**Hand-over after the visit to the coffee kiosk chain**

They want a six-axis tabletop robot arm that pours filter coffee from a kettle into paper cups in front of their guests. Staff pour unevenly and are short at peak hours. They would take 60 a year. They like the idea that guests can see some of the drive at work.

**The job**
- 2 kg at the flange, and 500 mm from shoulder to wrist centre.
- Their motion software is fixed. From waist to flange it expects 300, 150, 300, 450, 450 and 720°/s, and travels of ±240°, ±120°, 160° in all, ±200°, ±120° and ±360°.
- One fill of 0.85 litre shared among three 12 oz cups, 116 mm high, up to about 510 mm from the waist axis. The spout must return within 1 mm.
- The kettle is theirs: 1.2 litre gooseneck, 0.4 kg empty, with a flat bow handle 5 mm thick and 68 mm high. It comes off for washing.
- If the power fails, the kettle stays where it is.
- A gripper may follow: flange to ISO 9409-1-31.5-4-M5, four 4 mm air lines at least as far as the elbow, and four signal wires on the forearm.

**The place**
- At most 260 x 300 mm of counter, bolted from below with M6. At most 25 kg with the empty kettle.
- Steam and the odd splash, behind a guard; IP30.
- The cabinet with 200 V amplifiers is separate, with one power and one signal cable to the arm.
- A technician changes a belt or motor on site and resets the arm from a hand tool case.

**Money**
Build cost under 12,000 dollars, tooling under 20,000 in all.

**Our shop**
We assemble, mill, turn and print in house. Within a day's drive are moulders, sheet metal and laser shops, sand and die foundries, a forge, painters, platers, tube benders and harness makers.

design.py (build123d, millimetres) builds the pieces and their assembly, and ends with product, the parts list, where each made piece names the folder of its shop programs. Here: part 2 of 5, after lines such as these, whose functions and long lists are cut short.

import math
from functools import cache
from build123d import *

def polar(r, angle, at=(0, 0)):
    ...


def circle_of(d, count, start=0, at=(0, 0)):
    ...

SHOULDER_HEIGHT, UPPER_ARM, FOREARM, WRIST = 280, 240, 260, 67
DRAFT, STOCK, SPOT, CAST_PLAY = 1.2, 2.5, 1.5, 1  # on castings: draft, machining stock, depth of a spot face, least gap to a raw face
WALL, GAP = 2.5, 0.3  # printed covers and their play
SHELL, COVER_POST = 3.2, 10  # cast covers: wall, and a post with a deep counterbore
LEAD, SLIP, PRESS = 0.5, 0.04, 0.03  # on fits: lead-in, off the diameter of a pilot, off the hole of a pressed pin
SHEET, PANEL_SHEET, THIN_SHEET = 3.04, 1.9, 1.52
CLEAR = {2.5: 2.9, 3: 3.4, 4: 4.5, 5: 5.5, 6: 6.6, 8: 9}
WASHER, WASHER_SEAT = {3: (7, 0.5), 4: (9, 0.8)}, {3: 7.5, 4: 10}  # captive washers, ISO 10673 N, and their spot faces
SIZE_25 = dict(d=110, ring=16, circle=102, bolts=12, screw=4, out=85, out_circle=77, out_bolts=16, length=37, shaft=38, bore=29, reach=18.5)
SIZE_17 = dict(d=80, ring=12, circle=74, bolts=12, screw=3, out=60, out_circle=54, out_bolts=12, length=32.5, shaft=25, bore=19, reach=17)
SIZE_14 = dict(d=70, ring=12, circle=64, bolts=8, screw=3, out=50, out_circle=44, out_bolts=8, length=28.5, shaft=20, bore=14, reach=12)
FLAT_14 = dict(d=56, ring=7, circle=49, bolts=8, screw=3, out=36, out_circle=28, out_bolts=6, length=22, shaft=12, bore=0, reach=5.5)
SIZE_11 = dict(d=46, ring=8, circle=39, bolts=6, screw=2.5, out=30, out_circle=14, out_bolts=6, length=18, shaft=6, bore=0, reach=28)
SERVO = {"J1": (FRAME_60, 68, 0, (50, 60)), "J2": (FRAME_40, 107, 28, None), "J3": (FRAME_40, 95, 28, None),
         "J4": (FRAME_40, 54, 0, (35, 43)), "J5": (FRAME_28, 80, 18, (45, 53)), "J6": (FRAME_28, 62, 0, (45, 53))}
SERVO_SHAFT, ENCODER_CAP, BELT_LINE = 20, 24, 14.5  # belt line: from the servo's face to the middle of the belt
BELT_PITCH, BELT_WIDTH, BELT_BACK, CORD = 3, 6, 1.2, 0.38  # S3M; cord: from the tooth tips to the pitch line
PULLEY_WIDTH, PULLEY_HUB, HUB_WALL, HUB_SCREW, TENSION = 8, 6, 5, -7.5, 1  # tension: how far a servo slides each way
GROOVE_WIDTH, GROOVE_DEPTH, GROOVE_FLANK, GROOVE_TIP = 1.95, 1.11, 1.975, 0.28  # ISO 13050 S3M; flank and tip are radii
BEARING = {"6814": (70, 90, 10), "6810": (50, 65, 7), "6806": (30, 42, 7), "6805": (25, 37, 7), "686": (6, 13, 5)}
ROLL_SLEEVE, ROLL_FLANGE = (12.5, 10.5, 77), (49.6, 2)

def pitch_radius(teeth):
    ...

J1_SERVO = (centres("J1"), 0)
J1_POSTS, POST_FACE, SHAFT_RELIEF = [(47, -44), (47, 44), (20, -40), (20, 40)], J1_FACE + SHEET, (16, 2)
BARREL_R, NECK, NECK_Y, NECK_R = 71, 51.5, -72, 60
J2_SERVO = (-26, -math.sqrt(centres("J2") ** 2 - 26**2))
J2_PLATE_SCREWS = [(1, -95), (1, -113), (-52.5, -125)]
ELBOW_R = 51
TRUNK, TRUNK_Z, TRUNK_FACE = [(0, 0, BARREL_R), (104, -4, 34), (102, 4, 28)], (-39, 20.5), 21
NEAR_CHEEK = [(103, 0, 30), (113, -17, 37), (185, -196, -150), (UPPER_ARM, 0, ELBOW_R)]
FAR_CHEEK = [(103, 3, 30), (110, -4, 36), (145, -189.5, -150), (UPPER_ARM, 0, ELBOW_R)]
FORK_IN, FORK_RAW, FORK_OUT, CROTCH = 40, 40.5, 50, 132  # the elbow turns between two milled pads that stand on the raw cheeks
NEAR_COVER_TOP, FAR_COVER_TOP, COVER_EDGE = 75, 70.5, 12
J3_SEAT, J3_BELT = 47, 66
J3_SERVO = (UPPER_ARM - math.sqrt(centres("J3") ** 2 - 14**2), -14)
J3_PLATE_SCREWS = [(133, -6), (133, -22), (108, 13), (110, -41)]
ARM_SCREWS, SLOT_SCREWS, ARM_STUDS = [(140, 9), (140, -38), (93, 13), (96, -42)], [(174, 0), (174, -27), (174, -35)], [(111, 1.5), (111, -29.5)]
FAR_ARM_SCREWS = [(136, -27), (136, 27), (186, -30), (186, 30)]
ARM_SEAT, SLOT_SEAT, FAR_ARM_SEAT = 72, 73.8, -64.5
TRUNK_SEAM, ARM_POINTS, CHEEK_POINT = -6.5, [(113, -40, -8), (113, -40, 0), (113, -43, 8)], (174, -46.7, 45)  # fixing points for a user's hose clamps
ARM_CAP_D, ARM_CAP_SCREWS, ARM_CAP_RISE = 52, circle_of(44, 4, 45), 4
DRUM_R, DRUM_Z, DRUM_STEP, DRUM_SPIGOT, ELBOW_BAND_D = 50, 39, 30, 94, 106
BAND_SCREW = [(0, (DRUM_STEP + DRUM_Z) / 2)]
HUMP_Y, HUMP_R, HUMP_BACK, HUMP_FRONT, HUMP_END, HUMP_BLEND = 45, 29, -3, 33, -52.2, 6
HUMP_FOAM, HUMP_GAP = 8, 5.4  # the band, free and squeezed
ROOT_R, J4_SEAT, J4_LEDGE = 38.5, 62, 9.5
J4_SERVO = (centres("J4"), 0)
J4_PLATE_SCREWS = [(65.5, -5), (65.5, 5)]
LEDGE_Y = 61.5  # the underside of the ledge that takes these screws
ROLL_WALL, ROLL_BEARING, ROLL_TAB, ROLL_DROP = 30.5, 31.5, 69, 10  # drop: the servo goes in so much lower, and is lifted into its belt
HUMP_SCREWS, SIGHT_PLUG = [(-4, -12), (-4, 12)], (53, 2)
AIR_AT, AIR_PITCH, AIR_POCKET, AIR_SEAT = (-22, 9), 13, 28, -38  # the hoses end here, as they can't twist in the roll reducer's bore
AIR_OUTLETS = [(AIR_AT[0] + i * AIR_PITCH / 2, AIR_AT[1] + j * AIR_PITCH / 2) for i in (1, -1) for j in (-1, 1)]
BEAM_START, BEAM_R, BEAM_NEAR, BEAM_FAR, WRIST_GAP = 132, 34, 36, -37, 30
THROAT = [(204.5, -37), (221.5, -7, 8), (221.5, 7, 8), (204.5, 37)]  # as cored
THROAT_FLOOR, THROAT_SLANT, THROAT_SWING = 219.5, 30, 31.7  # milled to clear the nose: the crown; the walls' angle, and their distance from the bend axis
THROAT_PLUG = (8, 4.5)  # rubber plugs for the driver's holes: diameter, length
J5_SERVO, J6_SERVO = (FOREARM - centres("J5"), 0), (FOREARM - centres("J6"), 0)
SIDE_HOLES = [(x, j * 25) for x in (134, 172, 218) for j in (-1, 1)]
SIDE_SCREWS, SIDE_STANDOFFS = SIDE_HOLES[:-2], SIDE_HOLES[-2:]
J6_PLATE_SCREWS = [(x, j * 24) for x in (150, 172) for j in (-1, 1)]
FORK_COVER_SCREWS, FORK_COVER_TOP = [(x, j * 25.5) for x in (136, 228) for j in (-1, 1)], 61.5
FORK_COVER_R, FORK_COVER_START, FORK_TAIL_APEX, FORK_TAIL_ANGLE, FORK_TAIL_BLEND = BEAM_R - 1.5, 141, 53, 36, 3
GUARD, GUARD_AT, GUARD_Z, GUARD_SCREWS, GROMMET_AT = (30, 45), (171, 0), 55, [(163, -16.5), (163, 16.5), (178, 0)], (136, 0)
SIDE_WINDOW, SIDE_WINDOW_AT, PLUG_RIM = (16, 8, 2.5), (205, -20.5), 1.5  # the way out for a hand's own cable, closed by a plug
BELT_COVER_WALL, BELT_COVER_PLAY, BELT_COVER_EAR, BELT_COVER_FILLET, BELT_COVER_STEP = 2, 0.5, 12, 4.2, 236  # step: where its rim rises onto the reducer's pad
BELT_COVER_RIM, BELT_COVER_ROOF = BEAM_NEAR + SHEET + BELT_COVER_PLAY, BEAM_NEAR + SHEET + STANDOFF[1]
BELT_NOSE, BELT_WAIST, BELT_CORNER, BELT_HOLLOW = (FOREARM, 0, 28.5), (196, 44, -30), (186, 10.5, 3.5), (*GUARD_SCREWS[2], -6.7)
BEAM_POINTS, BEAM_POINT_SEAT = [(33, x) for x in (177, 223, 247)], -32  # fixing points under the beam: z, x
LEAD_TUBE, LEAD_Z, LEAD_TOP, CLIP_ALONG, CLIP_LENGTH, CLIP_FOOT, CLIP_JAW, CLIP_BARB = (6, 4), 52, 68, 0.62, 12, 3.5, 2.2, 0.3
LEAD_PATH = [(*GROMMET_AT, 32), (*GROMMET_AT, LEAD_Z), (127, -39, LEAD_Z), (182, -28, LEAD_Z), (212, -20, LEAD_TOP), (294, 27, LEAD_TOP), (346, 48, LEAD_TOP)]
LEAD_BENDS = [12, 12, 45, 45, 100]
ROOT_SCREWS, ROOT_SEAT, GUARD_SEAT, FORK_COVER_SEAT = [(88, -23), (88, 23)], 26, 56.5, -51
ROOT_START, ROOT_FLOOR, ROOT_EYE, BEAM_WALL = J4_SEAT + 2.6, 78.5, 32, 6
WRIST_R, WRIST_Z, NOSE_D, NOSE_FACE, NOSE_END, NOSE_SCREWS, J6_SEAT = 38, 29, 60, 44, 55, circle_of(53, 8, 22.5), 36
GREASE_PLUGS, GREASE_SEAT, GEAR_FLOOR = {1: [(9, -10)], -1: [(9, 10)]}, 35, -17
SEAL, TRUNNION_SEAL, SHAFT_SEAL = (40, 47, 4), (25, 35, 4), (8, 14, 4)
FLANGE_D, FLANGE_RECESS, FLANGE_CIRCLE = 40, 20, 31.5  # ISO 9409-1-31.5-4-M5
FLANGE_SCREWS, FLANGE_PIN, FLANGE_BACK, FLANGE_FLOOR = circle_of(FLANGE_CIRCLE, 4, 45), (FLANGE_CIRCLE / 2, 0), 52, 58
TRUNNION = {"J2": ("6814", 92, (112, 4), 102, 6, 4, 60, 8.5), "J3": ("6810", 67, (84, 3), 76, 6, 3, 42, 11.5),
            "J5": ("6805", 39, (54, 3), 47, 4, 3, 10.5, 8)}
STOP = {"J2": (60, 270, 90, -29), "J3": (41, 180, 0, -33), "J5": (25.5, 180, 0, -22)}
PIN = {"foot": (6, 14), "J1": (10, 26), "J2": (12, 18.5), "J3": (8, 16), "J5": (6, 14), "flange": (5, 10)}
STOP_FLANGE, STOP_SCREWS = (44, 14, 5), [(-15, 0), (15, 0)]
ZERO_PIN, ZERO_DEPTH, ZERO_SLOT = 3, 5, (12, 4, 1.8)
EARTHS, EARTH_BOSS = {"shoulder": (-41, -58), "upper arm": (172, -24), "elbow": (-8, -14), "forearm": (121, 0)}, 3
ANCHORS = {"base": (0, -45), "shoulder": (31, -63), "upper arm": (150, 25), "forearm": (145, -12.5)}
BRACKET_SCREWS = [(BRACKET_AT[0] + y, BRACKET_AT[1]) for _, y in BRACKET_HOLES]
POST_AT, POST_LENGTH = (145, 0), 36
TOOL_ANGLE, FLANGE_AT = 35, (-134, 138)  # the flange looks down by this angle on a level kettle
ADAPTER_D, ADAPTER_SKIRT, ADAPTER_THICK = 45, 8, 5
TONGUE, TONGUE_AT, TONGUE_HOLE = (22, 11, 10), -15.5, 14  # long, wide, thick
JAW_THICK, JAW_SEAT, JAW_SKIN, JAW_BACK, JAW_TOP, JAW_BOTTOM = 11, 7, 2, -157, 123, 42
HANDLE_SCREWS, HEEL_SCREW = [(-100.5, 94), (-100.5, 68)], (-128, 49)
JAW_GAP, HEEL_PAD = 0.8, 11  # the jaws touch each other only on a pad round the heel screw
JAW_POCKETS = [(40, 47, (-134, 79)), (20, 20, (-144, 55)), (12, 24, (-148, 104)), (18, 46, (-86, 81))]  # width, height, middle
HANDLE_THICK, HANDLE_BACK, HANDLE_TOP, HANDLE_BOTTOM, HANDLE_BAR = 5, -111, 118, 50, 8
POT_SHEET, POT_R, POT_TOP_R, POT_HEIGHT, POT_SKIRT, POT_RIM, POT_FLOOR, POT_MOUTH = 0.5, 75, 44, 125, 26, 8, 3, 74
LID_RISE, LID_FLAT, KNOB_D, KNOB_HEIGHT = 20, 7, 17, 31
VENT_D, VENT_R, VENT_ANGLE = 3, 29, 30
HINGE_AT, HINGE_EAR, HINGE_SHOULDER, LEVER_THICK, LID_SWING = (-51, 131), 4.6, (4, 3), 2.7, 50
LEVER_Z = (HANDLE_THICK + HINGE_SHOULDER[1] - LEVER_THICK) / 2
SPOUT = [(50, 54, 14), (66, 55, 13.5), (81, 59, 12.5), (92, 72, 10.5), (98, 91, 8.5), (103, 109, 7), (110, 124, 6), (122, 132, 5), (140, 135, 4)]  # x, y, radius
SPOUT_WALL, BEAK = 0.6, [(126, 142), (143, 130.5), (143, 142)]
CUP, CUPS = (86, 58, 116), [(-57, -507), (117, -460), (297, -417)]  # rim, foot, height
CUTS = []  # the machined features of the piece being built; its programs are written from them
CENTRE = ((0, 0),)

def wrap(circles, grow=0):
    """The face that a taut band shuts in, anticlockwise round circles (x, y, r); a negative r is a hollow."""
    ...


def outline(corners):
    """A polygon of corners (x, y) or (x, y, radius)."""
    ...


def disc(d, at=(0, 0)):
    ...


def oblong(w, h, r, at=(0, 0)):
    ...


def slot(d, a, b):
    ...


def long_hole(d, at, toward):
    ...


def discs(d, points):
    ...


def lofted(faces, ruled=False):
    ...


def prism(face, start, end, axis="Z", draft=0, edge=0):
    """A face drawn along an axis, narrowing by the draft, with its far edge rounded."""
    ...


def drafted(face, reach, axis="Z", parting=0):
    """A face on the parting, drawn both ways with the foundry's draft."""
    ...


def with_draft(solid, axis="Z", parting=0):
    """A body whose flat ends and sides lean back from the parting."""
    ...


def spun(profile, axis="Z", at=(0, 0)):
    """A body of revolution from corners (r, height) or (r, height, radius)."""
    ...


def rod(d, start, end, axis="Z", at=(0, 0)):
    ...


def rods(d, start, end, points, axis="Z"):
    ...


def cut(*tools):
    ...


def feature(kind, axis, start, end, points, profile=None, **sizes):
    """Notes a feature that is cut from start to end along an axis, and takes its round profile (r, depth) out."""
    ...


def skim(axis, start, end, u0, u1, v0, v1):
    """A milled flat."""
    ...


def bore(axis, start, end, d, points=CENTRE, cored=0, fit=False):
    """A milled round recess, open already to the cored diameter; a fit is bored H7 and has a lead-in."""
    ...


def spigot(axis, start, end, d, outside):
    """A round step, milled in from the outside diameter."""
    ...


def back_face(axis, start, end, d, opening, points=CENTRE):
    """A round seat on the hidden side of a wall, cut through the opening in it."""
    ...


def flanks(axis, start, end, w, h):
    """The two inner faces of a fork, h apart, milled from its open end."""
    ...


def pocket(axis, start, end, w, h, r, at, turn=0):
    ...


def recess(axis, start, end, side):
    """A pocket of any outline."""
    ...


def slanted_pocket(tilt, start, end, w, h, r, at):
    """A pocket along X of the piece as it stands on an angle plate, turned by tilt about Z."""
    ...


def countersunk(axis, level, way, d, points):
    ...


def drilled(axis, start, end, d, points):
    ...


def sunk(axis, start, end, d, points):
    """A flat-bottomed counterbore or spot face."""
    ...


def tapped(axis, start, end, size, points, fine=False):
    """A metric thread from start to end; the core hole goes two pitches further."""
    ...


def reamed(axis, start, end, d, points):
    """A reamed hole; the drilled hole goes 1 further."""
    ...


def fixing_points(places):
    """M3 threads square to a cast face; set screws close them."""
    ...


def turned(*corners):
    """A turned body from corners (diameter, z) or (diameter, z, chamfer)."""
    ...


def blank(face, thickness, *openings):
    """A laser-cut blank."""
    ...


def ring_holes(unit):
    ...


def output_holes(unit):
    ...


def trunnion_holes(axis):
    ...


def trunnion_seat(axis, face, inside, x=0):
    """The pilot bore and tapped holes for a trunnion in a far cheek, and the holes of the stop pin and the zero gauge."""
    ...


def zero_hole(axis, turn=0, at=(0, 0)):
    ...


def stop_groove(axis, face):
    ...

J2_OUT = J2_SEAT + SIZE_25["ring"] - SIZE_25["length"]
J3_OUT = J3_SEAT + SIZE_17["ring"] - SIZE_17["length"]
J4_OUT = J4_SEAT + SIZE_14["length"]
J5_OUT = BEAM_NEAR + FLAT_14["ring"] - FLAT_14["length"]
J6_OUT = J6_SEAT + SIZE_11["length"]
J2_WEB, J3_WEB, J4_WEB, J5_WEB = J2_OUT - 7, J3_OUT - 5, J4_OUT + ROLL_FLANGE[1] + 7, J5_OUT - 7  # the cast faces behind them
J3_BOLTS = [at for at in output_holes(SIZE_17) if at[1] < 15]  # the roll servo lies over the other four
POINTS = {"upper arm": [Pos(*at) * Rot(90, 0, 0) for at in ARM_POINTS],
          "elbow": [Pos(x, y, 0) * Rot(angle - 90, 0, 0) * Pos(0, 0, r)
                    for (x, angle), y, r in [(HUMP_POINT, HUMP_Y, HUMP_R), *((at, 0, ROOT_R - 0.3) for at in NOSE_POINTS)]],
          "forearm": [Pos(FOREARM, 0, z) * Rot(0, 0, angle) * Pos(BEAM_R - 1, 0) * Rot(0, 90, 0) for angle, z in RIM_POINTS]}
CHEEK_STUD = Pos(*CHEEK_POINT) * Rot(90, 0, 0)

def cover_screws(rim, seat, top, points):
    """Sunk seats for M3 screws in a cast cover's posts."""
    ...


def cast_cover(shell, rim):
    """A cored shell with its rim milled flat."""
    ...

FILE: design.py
# ---------------------------------------------------------------- upper arm
def upper_arm_skin():
    out = FORK_OUT + STOCK + 0.5
    fork = lofted([Pos(0, 0, z) * wrap(cheek) for z, cheek in ((-out - 1, FAR_CHEEK), (0, FAR_CHEEK), (38, NEAR_CHEEK), (out + 1, NEAR_CHEEK))],
                  ruled=True)
    gap = [(FORK_RAW, 300), (FORK_RAW, 165, 60), (24, CROTCH, 16), (-FORK_RAW, CROTCH, 8), (-FORK_RAW, 300)]
    pads = [drafted(oblong(10, 120, 0, (way * (FORK_IN - STOCK + 5), UPPER_ARM)), 75, "Y") & rod(2 * ELBOW_R + 2, -out, out, at=(UPPER_ARM, 0)) for way in (1, -1)]
    fork &= drafted(outline([(-out, 60), (out, 60), (out, 300), *gap, (-out, 300)]), 75, "Y") + pads
    pad = drafted(oblong(20, 160, 0, (TRUNK_FACE + STOCK - 9, 0)), 75, "Y") & rod(2 * BARREL_R + 1, 0, out)
    trunk = prism(wrap(TRUNK), -50, 50) & (drafted(oblong(TRUNK_Z[1] - TRUNK_Z[0], 200, 0, (sum(TRUNK_Z) / 2, 22)), 75, "Y") + pad)
    seam = prism(oblong(150, 150, 0, (-12, 0)), TRUNK_SEAM - 1, TRUNK_SEAM + 1) - lofted(
        [Pos(0, 0, TRUNK_SEAM + z) * wrap(TRUNK, abs(z) - 0.7) for z in (-1.5, 0, 1.5)], ruled=True)
    return fork + (trunk - seam)


def upper_arm_room():
    room = prism(wrap([(0, 0, BARREL_R - 5), (95, -4, 29), (98, 4, 23)]), STOP["J2"][3] + 3.5, J2_WEB)
    room = room.fillet(4, room.edges().filter_by(Plane.XY))
    servo = prism(oblong(43, 43, 8, J3_SERVO), -23, 75)
    cables = prism(wrap([(*J3_SERVO, 21), (112, 9, 15)]), -75, -10)
    return room + [servo, cables, rod(80, -65, -20), rod(40, 0, 45)]


def make_upper_arm():
    far, seat, pad = TRUNK_Z[0], SIZE_25["out_circle"] + WASHER[4][0] + 0.6, FORK_IN - STOCK
    with BuildPart() as part:
        add(upper_arm_skin())
        cut(upper_arm_room())
        skim("Z", FORK_OUT + STOCK + 0.5, FORK_OUT, 72, 293, -58, 53)
        bore("Z", TRUNK_FACE + STOCK + 1.2, TRUNK_FACE, 2 * BARREL_R + 3, cored=40)
        bore("Z", TRUNK_FACE, J2_OUT, SIZE_25["out"], cored=40, fit=True)
        drilled("Z", J2_OUT, J2_WEB - 0.5, CLEAR[4], output_holes(SIZE_25))
        bore("Z", FORK_OUT, J3_SEAT, SIZE_17["d"], [(UPPER_ARM, 0)], fit=True)
        bore("Z", J3_SEAT, pad - 0.5, SIZE_17["out"] + 3, [(UPPER_ARM, 0)])
        back_face("Z", FORK_IN, pad - 0.5, ELBOW_BAND_D + 2, SIZE_17["out"] + 3, [(UPPER_ARM, 0)])
        tapped("Z", J3_SEAT, FORK_IN - 1, 3, [(UPPER_ARM + x, y) for x, y in ring_holes(SIZE_17)])
        tapped("Z", FORK_OUT, FORK_IN - 1, 3, J3_PLATE_SCREWS + ARM_SCREWS + SLOT_SCREWS)
        skim("Z", -FORK_OUT - STOCK - 0.5, -FORK_OUT, 72, 293, -53, 53)
        bore("Z", far, far + 10.5, BEARING["6814"][1], cored=80, fit=True)
        bore("Z", far + 10.5, far + 14, seat, cored=80)
        bore("Z", J2_WEB, J2_WEB + SPOT, seat - 0.2, cored=40)
        stop_groove("J2", far)
        trunnion_seat("J3", -FORK_OUT, -pad, UPPER_ARM)
        back_face("Z", -FORK_IN, 0.5 - pad, ELBOW_BAND_D + 2, TRUNNION["J3"][1], [(UPPER_ARM, 0)])
        tapped("Z", -FORK_OUT, -FORK_OUT + 6.5, 3, FAR_ARM_SCREWS + [ANCHORS["upper arm"]])
        tapped("Z", -FORK_OUT, -FORK_IN + 4, 3, [POST_AT])
        tapped("Z", -FORK_OUT, -FORK_IN + 2, 4, [EARTHS["upper arm"]])
        fixing_points([*POINTS["upper arm"], CHEEK_STUD])
    return part.part


def tray(side, rim, top, edge, posts):
    """The skin and the room of a flat cast cover; side gives its outline, grown by so much."""
    way = math.copysign(1, top)
    skin, room = (prism(side(-wall), rim - way * STOCK, top - way * wall, draft=DRAFT, edge=edge - wall) for wall in (0, SHELL))
    return skin, room - [post for d, points in posts.items() for post in rods(d, rim - way * 2 * STOCK, top, points)]


def arm_shell(cheek, way, top, posts):
    """A shell over a cheek, with a raised seat for the cap over the elbow's axis."""
    skin, room = tray(lambda grow: wrap(cheek, grow), way * FORK_OUT, way * top, COVER_EDGE, posts)
    rise = way * (top + ARM_CAP_RISE)
    return skin + spun([(0, way * top), (ARM_CAP_D / 2 + 3, way * top), (ARM_CAP_D / 2, rise), (0, rise)], at=(UPPER_ARM, 0)), room


def near_arm_shell():
    return arm_shell(NEAR_CHEEK, 1, NEAR_COVER_TOP, {8: ARM_SCREWS, 6.5: SLOT_SCREWS})


def far_arm_shell():
    return arm_shell(FAR_CHEEK, -1, FAR_COVER_TOP, {COVER_POST: FAR_ARM_SCREWS})


def arm_cap_seat(way, top):
    rise, inside = way * (top + ARM_CAP_RISE), way * (top - SHELL - 1)
    bore("Z", rise, inside, 35, [(UPPER_ARM, 0)])
    tapped("Z", rise, inside, 3, [(UPPER_ARM + x, y) for x, y in ARM_CAP_SCREWS])


def make_near_arm_cover():
    with BuildPart() as part:
        cast_cover(near_arm_shell(), FORK_OUT)
        arm_cap_seat(1, NEAR_COVER_TOP)
        cover_screws(FORK_OUT, ARM_SEAT, NEAR_COVER_TOP, ARM_SCREWS)
        pocket("Z", NEAR_COVER_TOP, SLOT_SEAT, 14, 66, 6.9, (SLOT_SCREWS[0][0], -10))
        drilled("Z", FORK_OUT, SLOT_SEAT + 0.5, CLEAR[3], SLOT_SCREWS)
        drilled("Z", NEAR_COVER_TOP, NEAR_COVER_TOP - SHELL - 0.5, CLEAR[3], ARM_STUDS)  # two studs take a user's cable clamp
    return part.part


def make_far_arm_cover():
    with BuildPart() as part:
        cast_cover(far_arm_shell(), -FORK_OUT)
        arm_cap_seat(-1, FAR_COVER_TOP)
        cover_screws(-FORK_OUT, FAR_ARM_SEAT, -FAR_COVER_TOP, FAR_ARM_SCREWS)
    return part.part


def make_arm_cap():
    with BuildPart() as part:
        blank(disc(ARM_CAP_D), THIN_SHEET, *discs(CLEAR[3], ARM_CAP_SCREWS))
    return part.part


# ---------------------------------------------------------------- elbow
def hump_section(grow=0, low=-10):
    """Across the hump, as (y, z)."""
    r = HUMP_R + grow
    return wrap([(low, -r, 0), (HUMP_Y, 0, r), (low, r, 0)])


def hump_tunnel(grow=0):
    """Room for the roll servo and the screws over it."""
    side = J3_WEB
    return wrap([(9, 2 - side, 2), (56, 8 - side, 8), (52, 0, 18), (56, side - 8, 8), (9, side - 2, 2)], grow)


def elbow_skin():
    side = DRUM_Z + STOCK
    drum = spun([(0, -side), (DRUM_R - 0.9, -side, 4), (DRUM_R, 0), (DRUM_R - 0.9, side), (0, side)])
    nose = with_draft(spun([(0, 10), (ROOT_R - 3, 10), (ROOT_R, 54), (ROOT_R, J4_SEAT + 5), (0, J4_SEAT + 5)], "X"))
    profile = outline([(HUMP_BACK - STOCK, 20), (HUMP_FRONT + 1.5, 20), (HUMP_FRONT + 1.5, 90), (HUMP_BACK - STOCK, 90)])
    return drum + [nose, prism(hump_section(), -20, HUMP_FRONT + 1.6, "X", edge=HUMP_BLEND) & drafted(profile, 40)]


def elbow_room():
    drum = spun([(0, -28), (DRUM_R - 5, -28, 3), (DRUM_R - 5, J3_WEB, 3), (0, J3_WEB)])
    drum -= [prism(oblong(30, 42, 3, (AIR_SEAT - 9, -27)), AIR_AT[1] - AIR_POCKET / 2 - 3, 30), prism(oblong(30, 90, 0, (ROLL_WALL + 15, 0)), -30, 30)]
    tunnel = prism(hump_tunnel(), -75, HUMP_FRONT - 5, "X") - prism(oblong(40, 30, 0, (J4_LEDGE + 18.5, LEDGE_Y + 15)), -10, 10)
    bosses = rods(12, J3_WEB - EARTH_BOSS, J3_WEB + 1, [EARTHS["elbow"]]) + rods(9, J3_WEB - EARTH_BOSS, J3_WEB + 1, BRACKET_SCREWS)
    return drum + [tunnel, rod(BEARING["6806"][1] - 2 * STOCK, 0, 90, "X"), rod(56, -60, -20)] - bosses


def make_elbow():
    seat = BEARING["6806"][1]
    with BuildPart() as part:
        add(elbow_skin())
        cut(elbow_room())
        skim("Z", -DRUM_Z - STOCK, -DRUM_Z, -52, 52, -52, 52)
        bore("Z", -DRUM_Z, -DRUM_Z + 7.5, BEARING["6810"][1], cored=56, fit=True)
        bore("Z", -DRUM_Z + 7.5, -27.5, 61, cored=56)
        stop_groove("J3", -DRUM_Z)
        skim("Z", DRUM_Z + STOCK, DRUM_Z, -52, 52, -52, 52)
        spigot("Z", DRUM_Z, DRUM_STEP, DRUM_SPIGOT, ELBOW_BAND_D + 1.1)
        bore("Z", DRUM_Z, J3_OUT, SIZE_17["out"], fit=True)
        drilled("Z", J3_OUT, J3_WEB - 0.5, CLEAR[3], J3_BOLTS)
        sunk("Z", J3_WEB, J3_WEB + SPOT, 6.8, J3_BOLTS)
        sunk("Z", J3_WEB - EARTH_BOSS, J3_WEB - SPOT, 13, [EARTHS["elbow"], *BRACKET_SCREWS])
        tapped("Z", J3_OUT, J3_WEB - EARTH_BOSS, 3, BRACKET_SCREWS)
        tapped("Z", J3_OUT, J3_WEB - EARTH_BOSS, 4, [EARTHS["elbow"]])
        pocket("Z", -ROOT_R, 1 - ROOT_R, *ZERO_SLOT, (ROOT_START, 0))
        skim("X", J4_SEAT + 5, J4_SEAT + 2, -40, 40, -40, 40)
        bore("X", J4_SEAT + 2, J4_SEAT, SIZE_14["d"], cored=seat - 2 * STOCK, fit=True)
        bore("X", J4_SEAT, ROLL_WALL - 0.5, seat, cored=seat - 2 * STOCK, fit=True)
        tapped("X", J4_SEAT, J4_SEAT - 7, 3, ring_holes(SIZE_14))
        sunk("X", HUMP_FRONT + 1.5, HUMP_FRONT, 16, [SIGHT_PLUG])
        tapped("X", HUMP_FRONT, HUMP_FRONT - 8, 10, [SIGHT_PLUG], fine=True)  # the roll belt is plucked through it
        pocket("X", HUMP_BACK - STOCK, HUMP_BACK, 30, 76, 8, (DRUM_R + 15, 0))
        pocket("X", HUMP_BACK, J4_LEDGE, 11, 22, 3.5, (ROLL_TAB + TENSION - 5, 0))
        tapped("X", J4_LEDGE, J4_LEDGE + 6.5, 3, J4_PLATE_SCREWS)
        tapped("X", -DRUM_R, -DRUM_R + 6.5, 3, HUMP_SCREWS)
        pocket("X", -DRUM_R, AIR_SEAT, AIR_POCKET, AIR_POCKET, 7.5, AIR_AT)  # with room for a socket on each union
        tapped("X", AIR_SEAT, AIR_SEAT + 11, 8, AIR_OUTLETS, fine=True)
        tapped("X", -DRUM_SPIGOT / 2, 8 - DRUM_SPIGOT / 2, 3, BAND_SCREW)
        fixing_points(POINTS["elbow"])
    return part.part


def make_elbow_band():
    with BuildPart() as part:
        turned((DRUM_SPIGOT + 0.1, DRUM_STEP, LEAD), (ELBOW_BAND_D, DRUM_STEP, LEAD), (ELBOW_BAND_D, DRUM_Z, LEAD), (DRUM_SPIGOT + 0.1, DRUM_Z, LEAD))
        drilled("X", -ELBOW_BAND_D / 2, 1 - DRUM_SPIGOT / 2, CLEAR[3], BAND_SCREW)
        countersunk("X", -ELBOW_BAND_D / 2, -1, HEADS["ISO10642"][3][0], BAND_SCREW)
    return part.part


def hump_tail(wall):
    """The cover's body: it falls from the hump to the servo's encoder. Rows: x, height of the crown's centre, its radius."""
    rows = [(HUMP_BACK - HUMP_GAP, HUMP_Y, HUMP_R), (-23, 42.5, HUMP_R), (-38, 41.5, 24.5), (HUMP_END + wall, 41.5, 22.8)]
    return lofted([Plane.YZ.offset(x) * wrap([(-10 + 5.6 * wall, wall - r, 0), (y, 0, r - wall), (-10 + 5.6 * wall, r - wall, 0)])
                   for x, y, r in rows])


def make_elbow_cover():
    with BuildPart() as part:
        add(hump_tail(0))
        fillet(part.faces().sort_by(Axis.X)[0].edges(), 2.4)
        cut(hump_tail(WALL), rod(2 * DRUM_R, -40, 40), *rods(CLEAR[3], HUMP_END, -40, HUMP_SCREWS, "X"))
    return part.part


def make_hump_band():
    with BuildPart() as part:
        blank(hump_section(-GAP), HUMP_FOAM, hump_tunnel(-0.5), oblong(80, 80, 0, (DRUM_R - 40, 0)))
    return part.part


# ---------------------------------------------------------------- forearm
def beam_side():
    return slot(2 * BEAM_R, (BEAM_START, 0), (FOREARM, 0))


def forearm_skin():
    start = ROOT_START - STOCK
    root = with_draft(spun([(0, start - 1), (ROOT_R, start - 1), (ROOT_R, 90, 8), (32, 100, 8), (28, 125), (0, 125)], "X"))
    beam = [prism(beam_side(), 0, reach, draft=DRAFT, edge=8) for reach in (BEAM_NEAR + STOCK, BEAM_FAR - STOCK)]
    return root + beam + prism(disc(2 * BEAM_R - 2.4, (FOREARM, 0)), 25, BEAM_NEAR + FLAT_14["ring"] + STOCK, draft=DRAFT)

def forearm_room():
    throat = [(203, -28, 4), (215.5, -6, 5), (215.5, 6, 5), (203, 28, 4)]
    room = prism(outline([(116, -20, 6), (132, -29, 20), *throat, (132, 29, 20), (116, 20, 6)]), BEAM_FAR + BEAM_WALL, BEAM_NEAR - BEAM_WALL)
    room = room.fillet(2, room.edges().filter_by(Plane.XY))
    root = spun([(0, 35), (33.5, 35), (33.5, 76), (22, 76), (22, J4_OUT + ROLL_FLANGE[1] - STOCK), (0, J4_OUT + ROLL_FLANGE[1] - STOCK)], "X")
    neck = spun([(0, J4_WEB), (26.5, J4_WEB), (26, 130), (0, 130)], "X")
    window = prism(outline([(112, -20, 16), (213, -20, 12), (213, 20, 12), (112, 20, 16)]), -60, 0)
    bosses = rods(12, BEAM_NEAR - BEAM_WALL - EARTH_BOSS, BEAM_NEAR, [EARTHS["forearm"], ANCHORS["forearm"]])
    return [room + [neck, window, prism(oblong(32, 31, 5, J5_SERVO), -60, 55)] - bosses, root]


def fork_gap():
    """As cored: the cheeks and the throat have stock where the wrist swings."""
    back = THROAT[0][0]
    stock = [prism(oblong(80, 80, 0, (THROAT_FLOOR + 41, 0)), way * (WRIST_GAP - SPOT), way * BEAM_NEAR) for way in (1, -1)]
    return prism(outline([(back, -50), *THROAT, (back, 50), (315, 50), (315, -50)]), -WRIST_GAP, WRIST_GAP) - stock


def make_forearm():
    start, pad, inside, wrist = ROOT_START, BEAM_NEAR + FLAT_14["ring"], BEAM_NEAR - BEAM_WALL, [(FOREARM, 0)]
    with BuildPart() as part:
        add(forearm_skin())
        cut(*forearm_room(), fork_gap())
        flanks("X", FOREARM + BEAM_R, THROAT_FLOOR, 2 * BEAM_R + 2, 2 * WRIST_GAP)
        pocket("X", THROAT[1][0], THROAT_FLOOR, 42, 2 * WRIST_GAP, 8.5, (0, 0))
        for way in (1, -1):
            x, y = polar(FOREARM, way * THROAT_SLANT)
            slanted_pocket(way * THROAT_SLANT, x - THROAT_SWING + STOCK, x - THROAT_SWING, 56, 2 * WRIST_GAP, 8.5, (y - way * 41, 0))
        pocket("Z", BEAM_FAR - STOCK, BEAM_FAR, 204, 84, 8.5, (200, 0))
        trunnion_seat("J5", BEAM_FAR, -WRIST_GAP, FOREARM)
        tapped("Z", BEAM_FAR, BEAM_FAR + 8, 3, J6_PLATE_SCREWS + FORK_COVER_SCREWS)
        skim("Z", pad + STOCK, pad, FOREARM - 34, FOREARM + 34, -34, 34)
        pocket("Z", BEAM_NEAR + STOCK, BEAM_NEAR, 128, 84, 8.5, (162, 0))
        bore("Z", pad, BEAM_NEAR, FLAT_14["d"], wrist, fit=True)
        bore("Z", BEAM_NEAR, WRIST_GAP - 0.5, FLAT_14["out"] + 2, wrist)
        tapped("Z", BEAM_NEAR, WRIST_GAP - 1, 3, [(FOREARM + x, y) for x, y in ring_holes(FLAT_14)] + SIDE_HOLES + GUARD_SCREWS)
        sunk("Z", inside - 2 * EARTH_BOSS, inside - SPOT, 13, [EARTHS["forearm"], ANCHORS["forearm"]])
        tapped("Z", BEAM_NEAR, inside - EARTH_BOSS, 3, [ANCHORS["forearm"]])
        tapped("Z", BEAM_NEAR, inside - EARTH_BOSS, 4, [EARTHS["forearm"]])
        pocket("Z", BEAM_NEAR, inside - 0.5, *SIDE_WINDOW, SIDE_WINDOW_AT)
        pocket("Z", -ROOT_R, 1 - ROOT_R, *ZERO_SLOT, (ROOT_START, 0))
        drilled("Z", BEAM_NEAR, WRIST_GAP - 0.5, 14, [GROMMET_AT])
        bore("Z", 34, ROOT_SEAT, 7, ROOT_SCREWS)  # fixing points for a hand's valves, closed by screws
        tapped("Z", ROOT_SEAT, ROOT_SEAT - 7, 3, ROOT_SCREWS)
        skim("X", start - STOCK - 1, start, -40, 40, -40, 40)
        bore("X", start, ROOT_FLOOR, SIZE_14["d"] + 2, cored=67)
        bore("X", ROOT_FLOOR, J4_OUT + ROLL_FLANGE[1], SIZE_14["out"], fit=True)
        bore("X", J4_OUT + ROLL_FLANGE[1], J4_WEB + 0.5, ROOT_EYE, fit=True)
        back_face("X", J4_WEB - SPOT, J4_WEB, SIZE_14["out_circle"] + WASHER_SEAT[3] + 0.5, ROOT_EYE)
        drilled("X", J4_OUT + ROLL_FLANGE[1], J4_WEB + 0.3, CLEAR[3], output_holes(SIZE_14))
        # each screw of the roll output goes straight in through the throat on its driver; the holes are plugged afterwards
        drilled("X", THROAT_FLOOR, 198, WASHER_SEAT[3], output_holes(SIZE_14))
        sunk("Y", -BEAM_R, BEAM_POINT_SEAT, 7, BEAM_POINTS)
        tapped("Y", BEAM_POINT_SEAT, BEAM_POINT_SEAT + 7, 3, BEAM_POINTS)
        fixing_points(POINTS["forearm"])
    return part.part


def throat_wall(y):
    """How far along the forearm the throat's milled wall lies, at y from the axis."""
    slant = math.radians(THROAT_SLANT)
    return FOREARM - (THROAT_SWING + abs(y) * math.sin(slant)) / math.cos(slant)


def make_throat_plug():
    """A slice of rubber cord, cut to the slant of the throat's wall."""
    d, length = THROAT_PLUG
    lean = d * math.tan(math.radians(THROAT_SLANT))
    with BuildPart() as part:
        add(rod(d, -d, d, "X"))
        add(prism(outline([(i * length / 2 - j * lean, j * d) for i, j in ((-1, -1), (1, -1), (1, 1), (-1, 1))]), -d, d), mode=Mode.INTERSECT)
    return part.part


def fork_tail(body, wall):
    """A body of the fork cover, trimmed to the tail's cone or to a cone so far inside it."""
    angle, end = math.radians(FORK_TAIL_ANGLE), FOREARM + BEAM_R
    apex = FORK_TAIL_APEX + wall / math.sin(angle)
    body &= spun([(0, apex), ((end - apex) * math.tan(angle), end), (0, end)], "X")
    return body.fillet(FORK_TAIL_BLEND, body.faces().sort_by_distance((FORK_COVER_START - FORK_COVER_R / 2, 0, -FORK_COVER_TOP))[0].edges())


def fork_shell():
    skin, room = tray(lambda grow: slot(2 * (FORK_COVER_R + grow), (FORK_COVER_START, 0), (FOREARM, 0)), BEAM_FAR, -FORK_COVER_TOP, 6, {})
    return fork_tail(skin, 0), fork_tail(room, SHELL) - rods(COVER_POST, BEAM_FAR + 2 * STOCK, -FORK_COVER_TOP, FORK_COVER_SCREWS)


def make_fork_cover():
    with BuildPart() as part:
        cast_cover(fork_shell(), BEAM_FAR)
        cover_screws(BEAM_FAR, FORK_COVER_SEAT, -FORK_COVER_TOP, FORK_COVER_SCREWS)
    return part.part


@cache
def lead_line():
    """The centre line of the hand lead's tube: straights and bends in turn."""
    corners, edges = [Vector(at) for at in LEAD_PATH], []
    last = corners[0]
    for corner, onward, r in zip(corners[1:], corners[2:], LEAD_BENDS):
        before, after = (corner - last).normalized(), (onward - corner).normalized()
        reach = r * math.tan(math.radians(before.get_angle(after)) / 2)
        edges += [Edge.make_line(last, corner - before * reach), Edge.make_tangent_arc(corner - before * reach, before, corner + after * reach)]
        last = corner + after * reach
    return [*edges, Edge.make_line(last, corners[-1])]


def make_lead_tube():
    """Stiff nylon tube, set to shape hot; it carries the hand lead clear over the bend belt's cover."""
    with BuildPart() as part:
        sweep(Pos(*LEAD_PATH[0]) * (disc(LEAD_TUBE[0]) - disc(LEAD_TUBE[1])), Wire(lead_line()))
    return part.part


def make_lead_clip():
    """The guard's lower screw clamps its foot to the side plate, and the tube snaps between its two jaws."""
    r, floor, (start, end) = LEAD_TUBE[0] / 2, BEAM_NEAR + SHEET, (Vector(at) for at in LEAD_PATH[2:4])
    clip, low, mouth = Plane(start + (end - start) * CLIP_ALONG, end - start), floor - LEAD_Z, r - CLIP_BARB
    jaws = outline([(-r - CLIP_JAW, low), (r + CLIP_JAW, low), (r + CLIP_JAW, 3.5), (r + 0.5, 3.5), (mouth, 1.8), (mouth, 0), (-mouth, 0), (-mouth, 1.8),
                    (-r - 0.5, 3.5), (-r - CLIP_JAW, 3.5)]).cut(disc(2 * r), *(oblong(1, 9, 0, (way * (r - 0.5), -4.5)) for way in (1, -1)))
    with BuildPart() as part:
        add(prism(slot(8.4, GUARD_SCREWS[0], (clip.origin.X, clip.origin.Y)), floor, floor + CLIP_FOOT))
        add(clip * (prism(jaws.face(), -CLIP_LENGTH, CLIP_LENGTH, "X") & prism(oblong(CLIP_LENGTH, 2 * (r + CLIP_JAW), 1), low, -low)))
        cut(rod(CLEAR[3], BEAM_NEAR, GUARD_Z, at=GUARD_SCREWS[0]))
    return part.part


def make_lead_guard():
    """It keeps the hand lead's loop behind the belt; its lower post stands on the lead's clip."""
    (x, _), (w, h), floor = GUARD_AT, (size / 2 for size in GUARD), BEAM_NEAR + SHEET
    side = outline([(x - w, -h, 3), (x + w - 5, -h, 2), (x + w, 5 - h, 2), (x + w, h - 5, 2), (x + w - 5, h, 2), (x - w, h, 3)])
    with BuildPart() as part:
        add(prism(side, GUARD_Z, GUARD_Z + WALL))
        add(rods(8.4, floor + CLIP_FOOT, GUARD_Z, GUARD_SCREWS[:1]) + rods(8.4, floor, GUARD_Z, GUARD_SCREWS[1:]))
        cut(*rods(CLEAR[3], BEAM_NEAR, GUARD_Z + WALL, GUARD_SCREWS), *rods(6.2, GUARD_SEAT, GUARD_Z + WALL, GUARD_SCREWS))
    return part.part


def belt_room(grow=0):
    half = [BELT_WAIST, BELT_CORNER]
    return wrap([BELT_NOSE, *half, BELT_HOLLOW, *((x, -y, r) for x, y, r in half[::-1])], grow)


def belt_cover_roof():
    """The wall's outline, with an ear over each standoff."""
    wall, ears = belt_room(BELT_COVER_WALL), wrap([(*at, BELT_COVER_EAR / 2) for at in (BELT_NOSE[:2], *SIDE_STANDOFFS[::-1])])
    roof = (wall + ears).face()
    return roof.fillet_2d(BELT_COVER_FILLET, [corner for corner in roof.vertices() if wall.is_inside(corner) and ears.is_inside(corner)])


def make_belt_cover():
    """Its rim steps over the window plug and the reducer's pad, and the lead guard roofs its rear end."""
    rim, roof, top, play = BELT_COVER_RIM, BELT_COVER_ROOF, BELT_COVER_ROOF + BELT_COVER_WALL, BELT_COVER_PLAY
    with BuildPart() as part:
        feature("contour", "Z", top, rim, CENTRE, side=belt_cover_roof())
        add(prism(belt_cover_roof(), roof, top))
        feature("boss", "Z", rim, roof, CENTRE, side=belt_room(BELT_COVER_WALL))
        add(prism(belt_room(BELT_COVER_WALL), rim, roof))
        recess("Z", rim, roof, belt_room())
        pocket("Z", rim, BEAM_NEAR + FLAT_14["ring"] + play, 64, 76, 8.5, (BELT_COVER_STEP + 32, 0))
        pocket("Z", rim, rim + PLUG_RIM, SIDE_WINDOW[0] + 2 * (PLUG_RIM + play), 24, 4.2, SIDE_WINDOW_AT)
        pocket("Z", top, GUARD_Z - play, GUARD[0] + 2 * play, GUARD[1], 4.2, GUARD_AT)
        drilled("Z", top, roof - 0.5, CLEAR[3], SIDE_STANDOFFS)
    return part.part


# ---------------------------------------------------------------- wrist
def wrist_skin():
    side = WRIST_Z + STOCK
    barrel = spun([(0, -side), (WRIST_R - 2.5, -side, 5), (WRIST_R, 0), (WRIST_R - 2.5, side, 5), (0, side)])
    return barrel + with_draft(spun([(0, 5), (NOSE_D / 2 - 2, 5), (NOSE_D / 2, 36), (NOSE_D / 2, NOSE_FACE + 3), (0, NOSE_FACE + 3)], "X"))


def wrist_room():
    return spun([(0, GEAR_FLOOR), (WRIST_R - 7, GEAR_FLOOR, 3), (WRIST_R - 7, J5_WEB, 3), (0, J5_WEB)]) + [rod(26, 0, 70, "X"), rod(30, -50, -10)]


def make_wrist_housing():
    with BuildPart() as part:
        add(wrist_skin())
        cut(wrist_room())
        skim("Z", -WRIST_Z - STOCK, -WRIST_Z, -39, 48, -39, 39)
        bore("Z", -WRIST_Z, -WRIST_Z + 7.5, BEARING["6805"][1], cored=30, fit=True)
        bore("Z", -WRIST_Z + 7.5, GEAR_FLOOR + 0.5, TRUNNION_SEAL[1], cored=30)
        sunk("Z", J5_WEB, J5_WEB + SPOT, 6.2, output_holes(FLAT_14))
        stop_groove("J5", -WRIST_Z)
        skim("Z", WRIST_Z + STOCK, WRIST_Z, -39, 48, -39, 39)
        bore("Z", WRIST_Z, J5_OUT, FLAT_14["out"], fit=True)
        drilled("Z", J5_OUT, J5_WEB - 0.5, 10.5, CENTRE)
        bore("Z", J5_OUT, J5_OUT - 5, BEARING["686"][1], cored=10.5, fit=True)
        drilled("Z", J5_OUT, J5_WEB - 0.5, CLEAR[3], output_holes(FLAT_14))
        skim("X", NOSE_FACE + 3, NOSE_FACE, -31, 31, -31, 31)
        bore("X", NOSE_FACE, J6_SEAT, SIZE_11["d"], cored=26, fit=True)
        tapped("X", J6_SEAT, J6_SEAT - 7, 2.5, ring_holes(SIZE_11))
        tapped("X", NOSE_FACE, NOSE_FACE - 6, 2.5, NOSE_SCREWS)
        for way, port in GREASE_PLUGS.items():
            bore("Y", way * WRIST_R, way * GREASE_SEAT, 7, port)
            tapped("Y", way * GREASE_SEAT, way * (GREASE_SEAT - 8), 3, port)
    return part.part


def make_nose_cap():
    with BuildPart() as part:
        turned((44.5, NOSE_FACE, 0.3), (NOSE_D, NOSE_FACE, 0.3), (NOSE_D, NOSE_END, 1), (SEAL[1], NOSE_END, 0.3), (SEAL[1], NOSE_END - SEAL[2]),
               (44.5, NOSE_END - SEAL[2]))
        drilled("Z", NOSE_END, NOSE_FACE - 0.5, CLEAR[2.5], NOSE_SCREWS)
        reamed("Z", NOSE_END, NOSE_END - ZERO_DEPTH, ZERO_PIN, [zero_hole("J6")])
    return part.part


def make_tool_flange():
    with BuildPart() as part:
        turned((0, J6_OUT), (SIZE_11["out"], J6_OUT), (SIZE_11["out"], FLANGE_BACK, 0.3), (FLANGE_D - 0.02, FLANGE_BACK, 0.3),
               (FLANGE_D - 0.02, WRIST, LEAD),
               (FLANGE_RECESS, WRIST, LEAD), (FLANGE_RECESS, FLANGE_FLOOR), (0, FLANGE_FLOOR))
        drilled("Z", FLANGE_FLOOR, J6_OUT - 0.5, CLEAR[2.5], output_holes(SIZE_11))
        tapped("Z", WRIST, WRIST - 8, 5, FLANGE_SCREWS)
        reamed("Z", WRIST, WRIST - 7, PIN["flange"][0], [FLANGE_PIN])
    return part.part


# ---------------------------------------------------------------- bracket and kettle
def from_flange(along, across):
    """A point of the bracket, measured from the middle of the tool flange."""
    return polar(across, 90 - TOOL_ANGLE, polar(along, -TOOL_ANGLE, FLANGE_AT))


TONGUE_SCREW = from_flange(ADAPTER_THICK + TONGUE_HOLE, TONGUE_AT)
JAW_SCREWS = [*HANDLE_SCREWS, HEEL_SCREW, TONGUE_SCREW]


def make_tool_adapter():
    top, (_, wide, thick), r = ADAPTER_THICK + TONGUE[0], TONGUE, ADAPTER_D / 2 + 1
    with BuildPart() as part:
        turned((0, 0), (FLANGE_D + 0.02, 0), (FLANGE_D + 0.02, -ADAPTER_SKIRT, LEAD), (ADAPTER_D, -ADAPTER_SKIRT, LEAD), (ADAPTER_D, top), (0, top))
        feature("tongue", "Z", top, ADAPTER_THICK, [(TONGUE_AT, 0)], w=wide, h=thick, outside=ADAPTER_D)
        cut(prism(disc(2 * r).cut(oblong(wide, thick, 0, (TONGUE_AT, 0))).face(), ADAPTER_THICK, top))
        drilled("Z", ADAPTER_THICK, -0.5, CLEAR[5], FLANGE_SCREWS)
        reamed("Z", ADAPTER_THICK, -1, PIN["flange"][0] - PRESS, [FLANGE_PIN])
        drilled("Y", thick / 2, -thick / 2 - 0.5, 4.3, [(ADAPTER_THICK + TONGUE_HOLE, TONGUE_AT)])
    return part.part


def jaw_side():
    corner = from_flange(ADAPTER_THICK + 3.5, -ADAPTER_D / 2 - 0.5)  # the notch clears the adapter and its screws' heads
    rise, slope = JAW_TOP - corner[1], math.tan(math.radians(TOOL_ANGLE))
    return outline([(JAW_BACK, JAW_BOTTOM, 2), (-80, JAW_BOTTOM, 2), (-61, 107, 1), (-87, 107, 4.2), (-87, 118, 4.2), (-61, 118, 1),
                    (-61, JAW_TOP, 1),
                    (corner[0] + rise * slope, JAW_TOP, 1), (*corner, 4.2), (corner[0] - (rise - 1.5) / slope, JAW_TOP - 1.5, 1),
                    (JAW_BACK, JAW_TOP - 1.5, 1)])


def jaw(way):
    """Half of the holder. It bears at three places, the heel's pad, the tongue and the kettle's bow, so the screws squeeze tongue and bow at any size of theirs."""
    face, back, (x, y), pad = 0, way * JAW_THICK, HEEL_SCREW, HEEL_PAD / 2
    feature("contour", "Z", face, back, CENTRE, side=jaw_side())
    add(prism(jaw_side(), face, back))
    for w, h, at in ((120, 80, (x + 18, y + pad + 40)), (40, 40, (x - pad - 20, y)), (60, 40, (x + pad + 30, y))):
        pocket("Z", face, way * JAW_GAP / 2, w, h, 8.5, at)
    pocket("Z", face, way * HANDLE_THICK / 2, 60, HANDLE_TOP - HANDLE_BOTTOM + GAP, 8, (HANDLE_BACK - GAP / 2 + 30, (HANDLE_TOP + HANDLE_BOTTOM) / 2))
    pocket("Z", face, way * TONGUE[2] / 2, TONGUE[0] + 6, TONGUE[1] + SLIP, 2.5, from_flange(ADAPTER_THICK + TONGUE[0] / 2, TONGUE_AT), -TOOL_ANGLE)
    for w, h, at in JAW_POCKETS:
        pocket("Z", face, way * (JAW_THICK - JAW_SKIN), w, h, 4.2, at)


def make_near_jaw():
    with BuildPart() as part:
        jaw(1)
        drilled("Z", JAW_THICK, -0.4, CLEAR[4], JAW_SCREWS)
        sunk("Z", JAW_THICK, JAW_SEAT, 7.5, JAW_SCREWS)
    return part.part


def make_far_jaw():
    with BuildPart() as part:
        jaw(-1)
        tapped("Z", -JAW_THICK, 1.4, 4, JAW_SCREWS)
    return part.part


# The kettle is bought. Its shells' outsides as (r, height, radius), from the axis
POT_BODY = [(0, POT_FLOOR), (POT_R - 1, POT_FLOOR, 4), (POT_R - 1, POT_RIM), (POT_R, POT_RIM + 1), (POT_R, POT_SKIRT, 8), (POT_TOP_R, POT_HEIGHT, 3),
            (POT_MOUTH / 2, POT_HEIGHT)]
POT_LID = [(0, POT_HEIGHT + LID_RISE), (LID_FLAT, POT_HEIGHT + LID_RISE, 3), (POT_TOP_R - 1.5, POT_HEIGHT + 3, 3), (POT_TOP_R - 1.5, POT_HEIGHT)]
KNOB = [(0, 0), (5, 0), (5, 1), (3.8, 5, 4), (KNOB_D / 2 + 1.2, 18, 14), (3.5, KNOB_HEIGHT, 4), (0, KNOB_HEIGHT)]


def lining(outside):
    """The inside of a shell."""
    turn = 90 if outside[-1][1] > outside[0][1] else -90
    points = [Vector(*corner[:2]) for corner in outside]
    normals = [(b - a).normalized().rotate(Axis.Z, turn) for a, b in zip(points, points[1:])]
    inside = [p + (m + n) * (POT_SHEET / (1 + m.dot(n))) for p, m, n in zip(points, normals[:1] + normals, normals + normals[-1:])]
    return [(p.X, p.Y, *(r - POT_SHEET for r in corner[2:])) for p, corner in zip(inside, outside)]


LID_SLOPE = (POT_LID[1][1] - POT_LID[2][1]) / (POT_LID[2][0] - LID_FLAT)


def lid_height(r):
    return POT_HEIGHT + LID_RISE - (r - LID_FLAT) * LID_SLOPE


def vent_hole():
    return Plane((*polar(VENT_R, VENT_ANGLE), lid_height(VENT_R)), z_dir=(*polar(LID_SLOPE, VENT_ANGLE), 1))


def spout_body(wall=0):
    """The gooseneck as one loft through round sections; with a wall, its passage, which runs out past the tip."""
    spine = [Vector(x, y) for x, y, _ in SPOUT]
    sections = []
    for k, (_, _, r) in enumerate(SPOUT):
        heading = (spine[min(k + 1, len(spine) - 1)] - spine[max(k - 1, 0)]).normalized()
        past = heading * (0.5 if wall and k == len(spine) - 1 else 0)
        sections.append(Plane(spine[k] + past, x_dir=(0, 0, -1), z_dir=heading) * disc(2 * (r - wall)))
    return lofted(sections) if wall else lofted(sections) - prism(outline(BEAK), -10, 10)


def upright(solid):
    """A body drawn about z, stood on the bracket's y."""
    return solid.rotate(Axis.X, -90)


def handle_side():
    """A flat bow; its upper arm rises into the ear of the lid's hinge."""
    low, high, (x, y), ear = HANDLE_BOTTOM + HANDLE_BAR, HANDLE_TOP - HANDLE_BAR, HINGE_AT, HINGE_EAR
    return outline([(-POT_TOP_R, HANDLE_BOTTOM), (HANDLE_BACK, HANDLE_BOTTOM, 9), (HANDLE_BACK, HANDLE_TOP, 9), (x - ear, HANDLE_TOP, 2),
                    (x - ear, y + ear, 4), (x + ear, y + ear, 4), (x + ear, HANDLE_TOP + 3), (-POT_TOP_R, HANDLE_TOP + 3), (-POT_TOP_R, high),
                    (HANDLE_BACK + HANDLE_BAR, high, 4), (HANDLE_BACK + HANDLE_BAR, low, 4), (-POT_TOP_R, low)])


def make_kettle_body():
    (pin, length), face = HINGE_SHOULDER, HANDLE_THICK / 2
    with BuildPart() as part:
        add(upright(spun([*POT_BODY[:-1], (0, POT_HEIGHT)]).rotate(Axis.Z, 90)))
        add([spout_body(), prism(handle_side(), -face, face)])
        add([rod(pin, face, face + length, at=HINGE_AT), prism(disc(pin + 2, HINGE_AT), face + length, face + length + 1.5, edge=1)])
        cut(upright(spun([*lining(POT_BODY), (POT_MOUTH / 2, POT_HEIGHT + 1), (0, POT_HEIGHT + 1)]).rotate(Axis.Z, 90)))
        cut(spout_body(SPOUT_WALL))
    return part.part


def make_lid():
    (x, y), ear = HINGE_AT, HINGE_EAR
    on_lid = [(-r, lid_height(math.hypot(r, LEVER_Z + LEVER_THICK)) - 0.1) for r in (40, 31)]
    lever = outline([(x - ear, y - ear, 4), (x + ear, y - ear, 2), *on_lid, (x + 6, y + 5, 4), (x + 1, y + 10, 4), (x - 17, y + 10, 1),
                     (x - 17, y + 7.3, 1), (x - ear, y + 6, 3)])
    with BuildPart() as part:
        add(upright(spun(POT_LID + lining(POT_LID)[::-1]) + Pos(0, 0, POT_HEIGHT + LID_RISE) * spun(KNOB) - vent_hole() * rod(VENT_D, -3, 3)))
        add(prism(lever, LEVER_Z, LEVER_Z + LEVER_THICK))
        cut(rod(HINGE_SHOULDER[0] + 0.2, LEVER_Z, LEVER_Z + LEVER_THICK, at=HINGE_AT))
    return part.part


def make_cup():
    rim, foot, height = CUP[0] / 2, CUP[1] / 2, CUP[2]
    with BuildPart() as part:
        add(spun([(0, 5), (foot - 0.4, 5), (foot - 0.8, 0), (foot, 0), (rim - 2.5, height - 3), (rim, height - 3, 1), (rim, height, 1),
                  (rim - 3, height, 1), (foot - 0.2, 6), (0, 6)]))
    return part.part


# ---------------------------------------------------------------- made parts of the drives
def servo_holes(axis, at=(0, 0)):
    return circle_of(SERVO[axis][0]["circle"], 4, 45, at)


def servo_openings(axis, at):
    frame = SERVO[axis][0]
    return [(frame["pilot"] + GAP, at), *((CLEAR[frame["screw"]], hole) for hole in servo_holes(axis, at))]


def servo_plate(axis, side, at, toward, *openings):
    """A plate on which the servo slides toward and away from its reducer."""
    blank(side, SHEET, *(long_hole(d, hole, toward) for d, hole in servo_openings(axis, at)), *openings)


def servo_slide(axis, side, at, *slots):
    """A plate that slides with its servo, where only the back of the servo can be reached."""
    blank(side, SHEET, *(disc(d, hole) for d, hole in servo_openings(axis, at)), *slots)


def make_waist_servo_plate():
    half = [(74, 27, 6), (53, 50, 5), (13.5, 46, 5)]
    with BuildPart() as part:
        servo_slide("J1", outline(half + [(x, -y, r) for x, y, r in half[::-1]]), J1_SERVO, *(long_hole(CLEAR[4], at, 0) for at in J1_POSTS))
    return part.part


def make_shoulder_servo_plate():
    side = outline([(-57, -131, 3), (-4, -131, 3), (-4, -118, 2), (5.5, -118, 3), (5.5, -87, 3), (-47, -87, 4), (-47, -116, 4), (-57, -121, 3)])
    with BuildPart() as part:
        servo_plate("J2", side, J2_SERVO, 77, *discs(CLEAR[3], J2_PLATE_SCREWS))
    return part.part


def make_elbow_servo_plate():
    side = outline([(83, -36, 6), (103, -36, 2), (103, -46, 3), (116, -46, 4), (138, -26, 4), (138, -1, 4), (114, 18, 4), (101, 18, 3), (101, 8, 2),
                    (83, 8, 6)])
    with BuildPart() as part:
        servo_plate("J3", side, J3_SERVO, 6, *discs(CLEAR[3], J3_PLATE_SCREWS))
    return part.part


def make_roll_servo_plate():
    """It keeps its play to the cast tunnel when the belt is fully taken up; its tab runs in the milled pocket."""
    side = (Pos(-TENSION, 0) * hump_tunnel(-CAST_PLAY) & oblong(60, 60, 0, (50, 0))).face() + oblong(10, 19, 2.5, (ROLL_TAB - 5, 0))
    with BuildPart() as part:
        servo_slide("J4", side.face(), J4_SERVO, *(slot(CLEAR[3], (y - TENSION, z), (y + 10, z)) for y, z in J4_PLATE_SCREWS))
    return part.part


def make_side_plate():
    with BuildPart() as part:
        servo_plate("J5", outline([(108, -30, 24), (225, -30, 3), (225, 30, 3), (108, 30, 24)]), J5_SERVO, 0, disc(LEAD_TUBE[0] + 3, GROMMET_AT),
                    oblong(*SIDE_WINDOW, SIDE_WINDOW_AT), *discs(CLEAR[3], SIDE_HOLES + GUARD_SCREWS))
    return part.part


def make_flange_servo_plate():
    with BuildPart() as part:
        servo_plate("J6", oblong(36, 56, 3, J6_SERVO), J6_SERVO, 0, *discs(CLEAR[3], J6_PLATE_SCREWS))
    return part.part


def trunnion(axis):
    """A hollow stub that carries the far bearing; z = 0 is the face of the cheek."""
    bearing, pilot, (flange, thick), _, _, screw, hollow, reach = TRUNNION[axis]
    journal, _, width = BEARING[bearing]
    play, tight = SLIP * (2 if pilot > 80 else 1), 0.02 if journal > 30 else 0.012  # the journal is m5
    collar, step, end = journal + (5 if journal > 50 else 3.5), reach - 2, reach + width
    inside = [(journal + tight, end, LEAD), (hollow, end, 1.5), (hollow, -thick, 2.5)]
    if axis == "J5":  # its nose reaches round the gear's hub into the wrist's seal, and holds the cross shaft's seal ahead of the bearing
        nose, (_, seal, deep), seat = GEAR_FLOOR - BEAM_FAR, SHAFT_SEAL, BEARING["686"][1]
        inside = [(journal + tight, end), (journal - SLIP, end + 0.5), (journal - SLIP, nose, 1), (18, nose, 0.3), (18, end + 1), (seal, end + 1, LEAD),
                  (seal, end + 1 - deep), (seat, end + 1 - deep, 0.2), (seat, -1), (hollow, -1), (hollow, -thick, 0.3)]
    with BuildPart() as part:
        turned((flange, -thick, LEAD), (flange, 0, 0.3), (pilot - play, 0), (pilot - play, step, LEAD), (collar, step), (collar, reach),
               (journal + tight, reach), *inside)
        drilled("Z", -thick, 0.5, CLEAR[screw], trunnion_holes(axis) + [zero_hole(axis)] * (axis == "J5"))
        if axis == "J2":  # a flat clears the stop pin's flange
            pocket("Z", -thick, 0.5, 64, 18, 8, (0, STOP_FLANGE[1] / 2 - STOP[axis][0] - 8.5))
    return part.part


def make_j2_trunnion():
    return trunnion("J2")


def make_j3_trunnion():
    return trunnion("J3")


def make_j5_trunnion():
    return trunnion("J5")

def make_j2_stop_pin():
    """z = 0 is the face of the cheek."""
    (d, length), (long, wide, thick) = PIN["J2"], STOP_FLANGE
    with BuildPart() as part:
        turned((0, -thick), (long, -thick, 0.3), (long, 0, 0.3), (d - SLIP, 0), (d - SLIP, length, LEAD), (0, length))
        for side in (1, -1):
            skim("Y", side * long / 2, side * wide / 2, -thick - 1, 1, -long / 2, long / 2)
        drilled("Z", -thick, 0.5, CLEAR[4], STOP_SCREWS)
        countersunk("Z", -thick, -1, HEADS["ISO10642"][4][0], STOP_SCREWS)
    return part.part


def tip_diameter(teeth):
    return round(2 * (pitch_radius(teeth) - CORD), 2)


@cache
def toothed(teeth):
    """The section of S3M pulley bar: round flanks struck from the pitch line, and rounded tips."""
    r = tip_diameter(teeth) / 2
    centre, floor, reach = Vector(r + CORD, -GROOVE_WIDTH / 2), r - GROOVE_DEPTH, GROOVE_FLANK + GROOVE_TIP
    apart = math.acos((centre.length**2 + (r - GROOVE_TIP) ** 2 - reach**2) / (2 * centre.length * (r - GROOVE_TIP)))
    tip = centre.normalized().rotate(Axis.Z, math.degrees(apart)) * (r - GROOVE_TIP)
    root = Vector(floor, centre.Y + math.sqrt(GROOVE_FLANK**2 - (centre.X - floor) ** 2))
    flank, crest = centre + (tip - centre).normalized() * GROOVE_FLANK, tip.normalized() * r
    rise = [Edge.make_tangent_arc(root, (root - centre).rotate(Axis.Z, -90), flank), Edge.make_tangent_arc(flank, (flank - tip).rotate(Axis.Z, 90), crest)]
    land = Edge.make_tangent_arc(crest, crest.rotate(Axis.Z, 90), Vector(crest.X, -crest.Y).rotate(Axis.Z, 360 / teeth))
    tooth = [*(edge.rotate(Axis.X, 180) for edge in rise[::-1]), Edge.make_line((root.X, -root.Y), root), *rise, land]
    face = Face(Wire([edge.rotate(Axis.Z, (k + 0.5) * 360 / teeth) for k in range(teeth) for edge in tooth]))
    return face if face.normal_at().Z > 0 else -face


def pulley_bar(teeth, start, end):
    """Gives a turned body the grooves of the bar that it is made from."""
    CUTS.append(dict(kind="bar", teeth=teeth))
    add(prism(toothed(teeth), start, end), mode=Mode.INTERSECT)


ROLL_BELT = J4_LEDGE - SHEET + BELT_LINE
PULLEYS = {"J1": (SIZE_25, 47, PULLEY_HUB), "J3": (SIZE_17, 33, PULLEY_HUB), "J4": (SIZE_14, 29.5, 35)}  # reducer, hub's diameter and length
PULLEYS["J2"] = PULLEYS["J1"]
BEND_HUB, BEND_EYE, BEND_FLANGE, BEND_SCREWS = 38, 22, 53, circle_of(30, 4, 25)
